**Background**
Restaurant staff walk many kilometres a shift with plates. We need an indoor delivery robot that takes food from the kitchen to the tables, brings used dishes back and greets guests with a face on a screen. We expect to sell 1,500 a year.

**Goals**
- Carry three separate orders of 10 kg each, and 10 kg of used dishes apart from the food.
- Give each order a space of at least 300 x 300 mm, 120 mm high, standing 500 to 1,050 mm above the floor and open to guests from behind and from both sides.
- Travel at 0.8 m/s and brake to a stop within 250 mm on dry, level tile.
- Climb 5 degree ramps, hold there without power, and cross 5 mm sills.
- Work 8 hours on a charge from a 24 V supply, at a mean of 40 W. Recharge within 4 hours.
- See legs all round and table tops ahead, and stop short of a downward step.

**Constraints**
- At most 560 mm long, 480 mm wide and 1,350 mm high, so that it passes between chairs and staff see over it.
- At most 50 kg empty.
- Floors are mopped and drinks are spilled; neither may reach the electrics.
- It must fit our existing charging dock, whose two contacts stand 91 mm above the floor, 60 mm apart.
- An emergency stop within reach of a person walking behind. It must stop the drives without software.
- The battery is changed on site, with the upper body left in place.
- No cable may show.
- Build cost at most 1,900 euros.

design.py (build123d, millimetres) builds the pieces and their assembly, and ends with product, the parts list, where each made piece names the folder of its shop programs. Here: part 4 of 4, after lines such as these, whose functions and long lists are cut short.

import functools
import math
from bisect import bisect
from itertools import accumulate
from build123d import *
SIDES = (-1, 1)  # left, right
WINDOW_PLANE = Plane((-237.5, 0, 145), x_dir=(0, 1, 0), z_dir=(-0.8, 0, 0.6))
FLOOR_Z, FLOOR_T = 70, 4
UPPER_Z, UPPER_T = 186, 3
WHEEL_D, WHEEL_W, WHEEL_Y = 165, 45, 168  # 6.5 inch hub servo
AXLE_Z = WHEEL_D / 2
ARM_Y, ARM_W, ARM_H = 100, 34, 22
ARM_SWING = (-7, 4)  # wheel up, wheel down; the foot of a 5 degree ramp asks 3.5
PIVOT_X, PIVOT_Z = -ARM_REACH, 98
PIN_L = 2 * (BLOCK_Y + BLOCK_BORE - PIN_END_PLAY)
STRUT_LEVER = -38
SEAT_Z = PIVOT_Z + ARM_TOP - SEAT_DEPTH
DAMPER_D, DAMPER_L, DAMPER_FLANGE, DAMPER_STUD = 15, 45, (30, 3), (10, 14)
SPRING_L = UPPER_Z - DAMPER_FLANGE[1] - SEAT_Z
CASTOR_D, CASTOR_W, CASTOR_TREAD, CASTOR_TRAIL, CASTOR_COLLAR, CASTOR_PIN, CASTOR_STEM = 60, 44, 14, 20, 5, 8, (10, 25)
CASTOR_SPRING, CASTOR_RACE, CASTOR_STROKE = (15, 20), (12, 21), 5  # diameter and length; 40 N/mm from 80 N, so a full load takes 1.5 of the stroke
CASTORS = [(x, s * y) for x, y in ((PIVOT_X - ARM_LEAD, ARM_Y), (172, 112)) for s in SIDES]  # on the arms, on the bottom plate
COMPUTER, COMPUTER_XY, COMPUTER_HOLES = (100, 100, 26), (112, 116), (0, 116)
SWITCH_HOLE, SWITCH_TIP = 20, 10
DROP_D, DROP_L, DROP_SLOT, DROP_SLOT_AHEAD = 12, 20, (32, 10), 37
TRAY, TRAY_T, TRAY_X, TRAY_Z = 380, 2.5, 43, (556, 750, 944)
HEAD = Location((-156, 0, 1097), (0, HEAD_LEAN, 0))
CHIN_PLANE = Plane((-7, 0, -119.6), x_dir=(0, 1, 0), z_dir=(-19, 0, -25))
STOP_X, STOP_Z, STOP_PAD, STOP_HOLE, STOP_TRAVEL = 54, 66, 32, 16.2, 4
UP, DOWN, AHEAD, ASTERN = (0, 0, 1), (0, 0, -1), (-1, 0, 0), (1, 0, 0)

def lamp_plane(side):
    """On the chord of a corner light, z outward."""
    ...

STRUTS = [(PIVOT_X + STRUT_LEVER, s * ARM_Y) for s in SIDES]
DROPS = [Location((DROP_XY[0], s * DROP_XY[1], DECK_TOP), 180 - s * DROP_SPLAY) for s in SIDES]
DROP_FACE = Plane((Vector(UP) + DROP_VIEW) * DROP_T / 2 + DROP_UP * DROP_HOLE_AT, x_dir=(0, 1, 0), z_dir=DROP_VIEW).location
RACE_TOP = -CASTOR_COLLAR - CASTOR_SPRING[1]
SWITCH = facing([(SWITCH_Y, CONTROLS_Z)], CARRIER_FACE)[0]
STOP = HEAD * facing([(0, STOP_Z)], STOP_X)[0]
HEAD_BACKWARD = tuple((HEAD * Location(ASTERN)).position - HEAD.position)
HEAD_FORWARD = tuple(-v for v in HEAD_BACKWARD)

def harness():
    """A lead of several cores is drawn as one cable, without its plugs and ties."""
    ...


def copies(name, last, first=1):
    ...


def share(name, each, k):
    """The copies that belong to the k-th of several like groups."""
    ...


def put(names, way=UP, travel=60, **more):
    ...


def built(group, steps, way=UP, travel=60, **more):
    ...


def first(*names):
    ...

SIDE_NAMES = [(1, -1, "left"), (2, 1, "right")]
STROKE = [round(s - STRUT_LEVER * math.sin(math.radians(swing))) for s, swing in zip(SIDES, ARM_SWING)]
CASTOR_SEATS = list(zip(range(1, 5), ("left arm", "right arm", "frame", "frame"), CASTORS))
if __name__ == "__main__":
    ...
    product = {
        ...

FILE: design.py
        "joints": [
            *[{"name": f"{side} suspension", "type": "hinge", "on": "frame", "moves": f"{side} arm", "at": [PIVOT_X, s * ARM_Y, PIVOT_Z], "axis": [0, 1, 0],
               "range": list(ARM_SWING), "holds_by": "load"} for _, s, side in SIDE_NAMES],  # the floor sets it, through wheel and castor
            *[{"name": f"{side} drive", "type": "hinge", "on": f"{side} arm", "moves": f"{side} wheel", "at": [0, s * WHEEL_Y, AXLE_Z], "axis": [0, -1, 0]} for _, s, side in SIDE_NAMES],
            *[{"name": f"{side} damper", "type": "slide", "on": "frame", "moves": f"{side} damper rod", "at": [PIVOT_X + STRUT_LEVER, s * ARM_Y, UPPER_Z - DAMPER_L], "axis": list(UP),
               "range": STROKE} for _, s, side in SIDE_NAMES],
            *[{"name": f"castor {k} stroke", "type": "slide", "on": body, "moves": f"castor {k} race", "at": [*xy, FLOOR_Z + RACE_TOP], "axis": list(UP),
               "range": [0, CASTOR_STROKE]} for k, body, xy in CASTOR_SEATS],
            *[{"name": f"swivel {k}", "type": "hinge", "on": f"castor {k} race", "moves": f"castor {k}", "at": [*xy, FLOOR_Z + RACE_TOP], "axis": list(UP)}
              for k, _, xy in CASTOR_SEATS],
            *[{"name": f"castor {k} {side} axle", "type": "hinge", "on": f"castor {k}", "moves": f"castor {k} {side} wheel", "at": [x + CASTOR_TRAIL, y, CASTOR_D / 2], "axis": [0, -1, 0]}
              for k, (x, y) in enumerate(CASTORS, 1) for _, _, side in SIDE_NAMES],
            {"name": "main switch", "type": "hinge", "on": "frame", "moves": "rocker", "at": list(SWITCH.position), "axis": [0, -1, 0], "range": [0, 2 * SWITCH_TIP],
             "holds_by": ["Switch rocker-1", "Main switch-1"]},
            {"name": "emergency stop", "type": "slide", "on": "frame", "moves": "stop button", "at": list(STOP.position), "axis": list(HEAD_FORWARD), "range": [0, STOP_TRAVEL],
             "holds_by": ["Stop head-1", "Stop body-1"]}],  # it latches down and is let go by a twist; only the push is a joint
        "stops": [*[{"joint": f"{side} suspension", "at": end, "between": [f"Swing arm-{k}", name]}
                    for k, _, side in SIDE_NAMES for end, name in zip(ARM_SWING, share("Rubber stop", 2, k))],
                  *[{"joint": f"castor {k} stroke", "at": end, "between": [f"Castor race-{k}", f"Castor stem-{k}"]} for k in range(1, 5) for end in (0, CASTOR_STROKE)]],
        "followers": [{"joint": f"{side} damper", "between": [f"Damper rod-{k}", f"Swing arm-{k}"], "toward": -1} for k, _, side in SIDE_NAMES],
        "springs": [*[{"copy": f"Wheel spring-{k}", "from": [f"{side} arm", [*xy, SEAT_Z]], "to": ["frame", [*xy, SEAT_Z + SPRING_L]]} for (k, _, side), xy in zip(SIDE_NAMES, STRUTS)],
                    *[{"copy": f"Castor spring-{k}", "from": [f"castor {k} race", [*xy, FLOOR_Z + RACE_TOP]], "to": [body, [*xy, FLOOR_Z - CASTOR_COLLAR]]}
                      for k, body, xy in CASTOR_SEATS]],
        # The driver ramps at 1 m/s2 to start and at 1.6 m/s2 to stop, which is 200 mm from the service speed of 0.8 m/s; down a ramp it stops at 1 m/s2.
        # The wheels carry 169 of 419 N empty and 267 of 812 N with 40 kg aboard; that stop asks a friction of 0.5, and lifts no castor.
        # The spring brakes give 97 N at the floor, where a 5 degree ramp asks 71 N.
        "drives": [{"joint": f"{side} drive", "by": [f"Hub stator-{k}", f"Hub rotor-{k}"], "rated": 8, "peak": 15, "speed": 1800, "brake": True} for k, _, side in SIDE_NAMES],
        "rolls": {"along": list(AHEAD), "wheels": [*[[f"{side} drive", f"Hub tyre-{k}"] for k, _, side in SIDE_NAMES],
                                                   *[[f"castor {k} {side} axle", f"Castor {side} wheel-{k}"] for k in range(1, 5) for _, _, side in SIDE_NAMES]]},
        "tools": [{"on": f"Tray-{k}", "at": [TRAY_X, 0, z + TRAY_T], "payload_kg": 10} for k, z in enumerate(TRAY_Z, 1)],
        "carries": [{"on": [name], "newtons": 100} for name in [*copies("Tray", 3), "Tub-1"]],
        # Rails:  24 V drives, 36 A peak: battery - 40 A fuse - contactor - servo driver (5 mm leads), and back to the battery.
        #         Through a third core in the contactor's lead, with a 5 A fuse in line, the power board precharges this rail, reads it back to find
        #         a welded contactor, and returns braking current to the battery.
        #         24 V control, 3 A: 7.5 A fuse - main switch - converters, stop loop and brakes.
        #         12 V, 2.6 A, from the power board: navigation computer with lidar and camera 16 W, head 13 W, lights and drop sensors 1.5 W.
        #         5 V, 0.2 A, from the power board: motion board, sonars, dock receivers, cliff sensors.
        #         Charge, 29 V 6 A: dock contacts or charge socket - an ideal diode each - 10 A fuse - the battery's charge socket.
        #         It needs neither switch nor software, so a flat robot charges; contacts and socket are never live from the battery.
        #         A plug in the charge socket holds the contactor open and the brakes on, also without software.
        # Budget: ready to roll with the speakers quiet, the converters take 31 W, the brakes 4.2 W, the contactor 0.75 W and the idle driver 1.9 W.
        #         Driving a third of the time adds 3 W empty and 6 W laden, so the pack's 360 Wh last 8.2 to 8.8 hours.
        # Drives: each hub motor's phases, Hall sensors, encoder and brake coil share a 6 mm cable from the axle's bore to the servo driver,
        #         which takes its orders by CAN from the motion board. The brake's pair goes on from there to the power board (blue, 0.35 A each
        #         to pull in, half of that to hold).
        # Stop:   the button's first NC contact feeds both brake coils and the contactor's coil; its second goes to the driver's stop input
        #         (two yellow pairs up the column). When they open, the springs apply the brakes and the driver holds its ramp; a capacitor holds
        #         the contactor for about 1 s, then the drives are cut without software. The brakes and the computers stay on.
        # Switch: run - off - push. At push only the brake coils are fed, so that the robot can be wheeled by hand.
        # Inputs: lidar, base camera, service port and motion board by USB to the navigation computer; sonars, dock receivers, cliff and drop sensors
        #         and the three light boards to the motion board; display, chin camera, microphones and speakers to the head computer.
        # Stairs: the drop sensors leave 480 mm, and a stop from 1 m/s takes 410 with 0.1 s of delay; faster runs are for mapped floors without a drop.
        #         The cliff sensors guard creeping, and backing onto the dock at 0.15 m/s.
        # Trunk:  the twelve pins between base and body carry 12 V and ground, the USB pair to the head, both stop loops, the ring light and
        #         the signals of the two drop sensors.
        # Plugs:  no two sockets on the power and motion boards have the same family and number of pins, but for the two ends of their link.
        "cables": harness(),
        "order": [
            first("Bottom plate-1"),
            put(copies("Rubber stop", 4)),
            *[step for k, _, side in SIDE_NAMES for step in built(f"{side} rocker", [
                first(f"Swing arm-{k}"), *[put(name, (0, way, 0)) for name, way in zip(share("Pivot bush", 2, k), SIDES)]])],
            put("Pivot sleeve-1"), put("Pivot pin-1", (0, -1, 0), PIN_L + 30), *[put(f"Pivot block-{k}", (0, s, 0)) for k, s, _ in SIDE_NAMES],
            put(copies("Chassis spacer", 6), UP, 120), put(copies("Spacer screw", 6) + copies("Block screw", 2), DOWN),
            *[step for k in (1, 2) for step in (
                put([f"Hub stator-{k}", f"Hub rotor-{k}", f"Hub tyre-{k}", f"Hub brake-{k}", *share("Hub bearing", 2, k)], DOWN, 120),
                put(f"Axle cap-{k}", DOWN), put(share("Clamp screw", 4, k), DOWN))],
            *[put([f"Castor {part}-{k}" for part in ("stem", "spring", "race", "hood", "left wheel", "right wheel")], DOWN) for k in range(1, 5)], put(copies("Castor nut", 4)),
            *built("front cradle", [first("Battery cradle-1"), put("Battery pad-1", ASTERN)]), put("Battery strap-1"), put(copies("Cradle screw", 2) + copies("Strap screw", 4)),
            put(["Contactor-1", "Fuse holder-1"]), put(copies("Contactor screw", 2) + copies("Unit screw", 2)),
            put(copies("Board pillar", 8, 5)), put("Motion board-1"), put(copies("Board screw", 8, 5)),
            put(copies("Camera pillar", 2)), put("Depth camera-1"), put(copies("Camera screw", 2)),
            put(copies("Carrier angle", 2)), put(copies("Angle screw", 4)),
            put(copies("Wheel spring", 2), UP, 100),
            *built("upper deck", [
                first("Upper plate-1"), put("Grommet-1"), *[put([f"Damper body-{k}", f"Damper rod-{k}"], DOWN) for k in (1, 2)], put(copies("Damper nut", 2)),
                put(copies("Slot post", 4)), put(copies("Post screw", 4), DOWN),
                put(copies("Board pillar", 4), DOWN), put(["Power board-1", "Servo driver-1"], DOWN), put(copies("Board screw", 4) + copies("Driver screw", 2), DOWN)], UP, 120),
            put(copies("Spacer screw", 12, 7) + copies("Block screw", 4, 3)),
            put(copies("Cover pillar", 8)),
            *built("base shell", [
                first("Base shell-1"), put("Base window-1", WINDOW_PLANE.z_dir), put("Cover seal-1"),
                *[step for k, s, _ in SIDE_NAMES for step in (
                    put(f"Corner diffuser-{k}", -lamp_plane(s).z_dir), put(f"Strip board-{k}", -lamp_plane(s).z_dir), put(share("Strip screw", 2, k), -lamp_plane(s).z_dir))]], UP, 240),
            # The trunk socket comes with its lead; the plugs drop through the grommet as the cover comes down, and go in from the service door.
            *built("cover", [first("Top cover-1"), put("Trunk socket-1", DOWN), put("Socket gasket-1"), put("Socket nut-1")]), put(copies("Cover screw", 8)),
            put(["Service plug-1", "Lidar collar-1", *copies("Post collar", 4)]),
            *built("welded frame", [
                first("Deck-1"), put(copies("Cross rail", 2)), put(copies("Long rail", 2) + copies("Foot rail", 2)), put(copies("Upright", 2)),
                *[put(f"Gusset-{k}", (0, s, 0)) for k, s, _ in SIDE_NAMES], put([*copies("Tray plate", 2), "Top plate-1"], ASTERN), put(copies("Shell tab", 6), ASTERN),
                put(copies("Sensor angle", 2))]),
            put(copies("Deck screw", 4)), put("Trunk plug-1"), put("Trunk boot-1"), put(copies("Shell pillar", 4) + copies("Tub pillar", 4)),
            *[put(f"Drop sensor-{k}", Plane(place * DROP_FACE).z_dir, DROP_L) for k, place in enumerate(DROPS, 1)],
            *built("body shell", [
                first("Body shell-1"), put("Stripe-1", AHEAD), put("Bow tie-1", AHEAD), put("Ring diffuser-1", ASTERN), put("Ring centre-1", AHEAD),
                put("Ring board-1", ASTERN), put(copies("Ring screw", 2), ASTERN)], UP, 740),
            put(copies("Shell screw", 4)),
            {"put": ["Tub-1"], "path": [[0, 0, 45], [500, 0, 0]]}, put(copies("Tub washer", 4)), put(copies("Tub screw", 4)),
            *built("screen", [
                first("Head bracket-1"), put(copies("Clinch post", 4), HEAD_FORWARD), put("Display-1", HEAD_FORWARD), put(copies("Display screw", 4), HEAD_BACKWARD),
                put("Head computer-1", HEAD_BACKWARD), put(copies("Head board screw", 4), HEAD_BACKWARD)], ASTERN),
            put(copies("Neck screw", 4), ASTERN),
            put("Column back-1", ASTERN, 100), put(copies("Column screw", 6), ASTERN),
            *built("head back", [
                first("Head back-1"), put(copies("Speaker", 2), HEAD_FORWARD), put(["Stop body-1", "Stop head-1"], HEAD_BACKWARD), put("Stop nut-1", HEAD_FORWARD),
                put("Stop contacts-1", HEAD_FORWARD)], ASTERN, 120),
            put(copies("Back screw", 4), HEAD_BACKWARD),
            *built("face", [
                first("Bezel-1"), put("Chin window-1", (HEAD * CHIN_PLANE.location * Location(UP)).position - (HEAD * CHIN_PLANE.location).position),
                put(["Depth camera-2", "Microphone bar-1", "Display gasket-1"], HEAD_BACKWARD), put(copies("Chin screw", 2) + copies("Microphone screw", 2), HEAD_BACKWARD)], HEAD_FORWARD),
            put(copies("Bezel screw", 6), HEAD_BACKWARD),
            *[step for k in (1, 2, 3) for step in [
                *built(f"tray {k}", [first(f"Tray-{k}"), put(share("Tray stud", 4, k)), put(f"Tray bracket-{k}", DOWN), put(share("Tray nut", 4, k), DOWN)], ASTERN, 100),
                put(share("Bracket screw", 4, k), ASTERN)]],
            *built("lidar", [first("Lidar mount-1"), put("Lidar-1"), put(copies("Lidar screw", 4), DOWN)], DOWN, 260), put(copies("Mount screw", 4), DOWN),
            *built("skirt", [first("Skirt-1"), put(copies("Cliff sensor", 3))], DOWN, 130), put(copies("Skirt screw", 6), DOWN),
            *[{"put": names, "path": [[0, 0, -32], [0, -COMPUTER_XY[1], 0], [250, 0, 0]]} for names in (["Navigation computer-1"], copies("Computer screw", 2))],
            put("Battery-1", ASTERN, 280), put("Battery cradle-2", ASTERN, 100), put(copies("Cradle thumb screw", 2), UP, 12),
            *built("service door", [
                first("Contact carrier-1"), put(copies("Charge contact", 2), ASTERN), put(copies("Contact screw", 4) + copies("Contact post", 2), AHEAD),
                put(copies("Ring terminal", 2), AHEAD), put(copies("Lock washer", 2), AHEAD), put(copies("Terminal screw", 2), AHEAD),
                put([*copies("Sonar", 2), *copies("Dock receiver", 2), "Service port-1"], ASTERN), put(["Main switch-1", "Switch rocker-1"], ASTERN),
                put("Charge socket-1", AHEAD), put("Charge socket nut-1", ASTERN)], ASTERN),
            put(copies("Carrier screw", 4), ASTERN)],
        "show": [
            {"light": True, "seconds": 0.5},
            {"move": {"roll": 800}, "seconds": 2.4},
            {"move": {f"swivel {k}": 180 for k in range(1, 5)}, "seconds": 0.8},
            {"move": {"roll": 0}, "seconds": 2.4}],
        "spec": {"size": [510, 430, 1200], "grams": 43000, "volts": 24, "watts": 40, "run_hours": 8}}
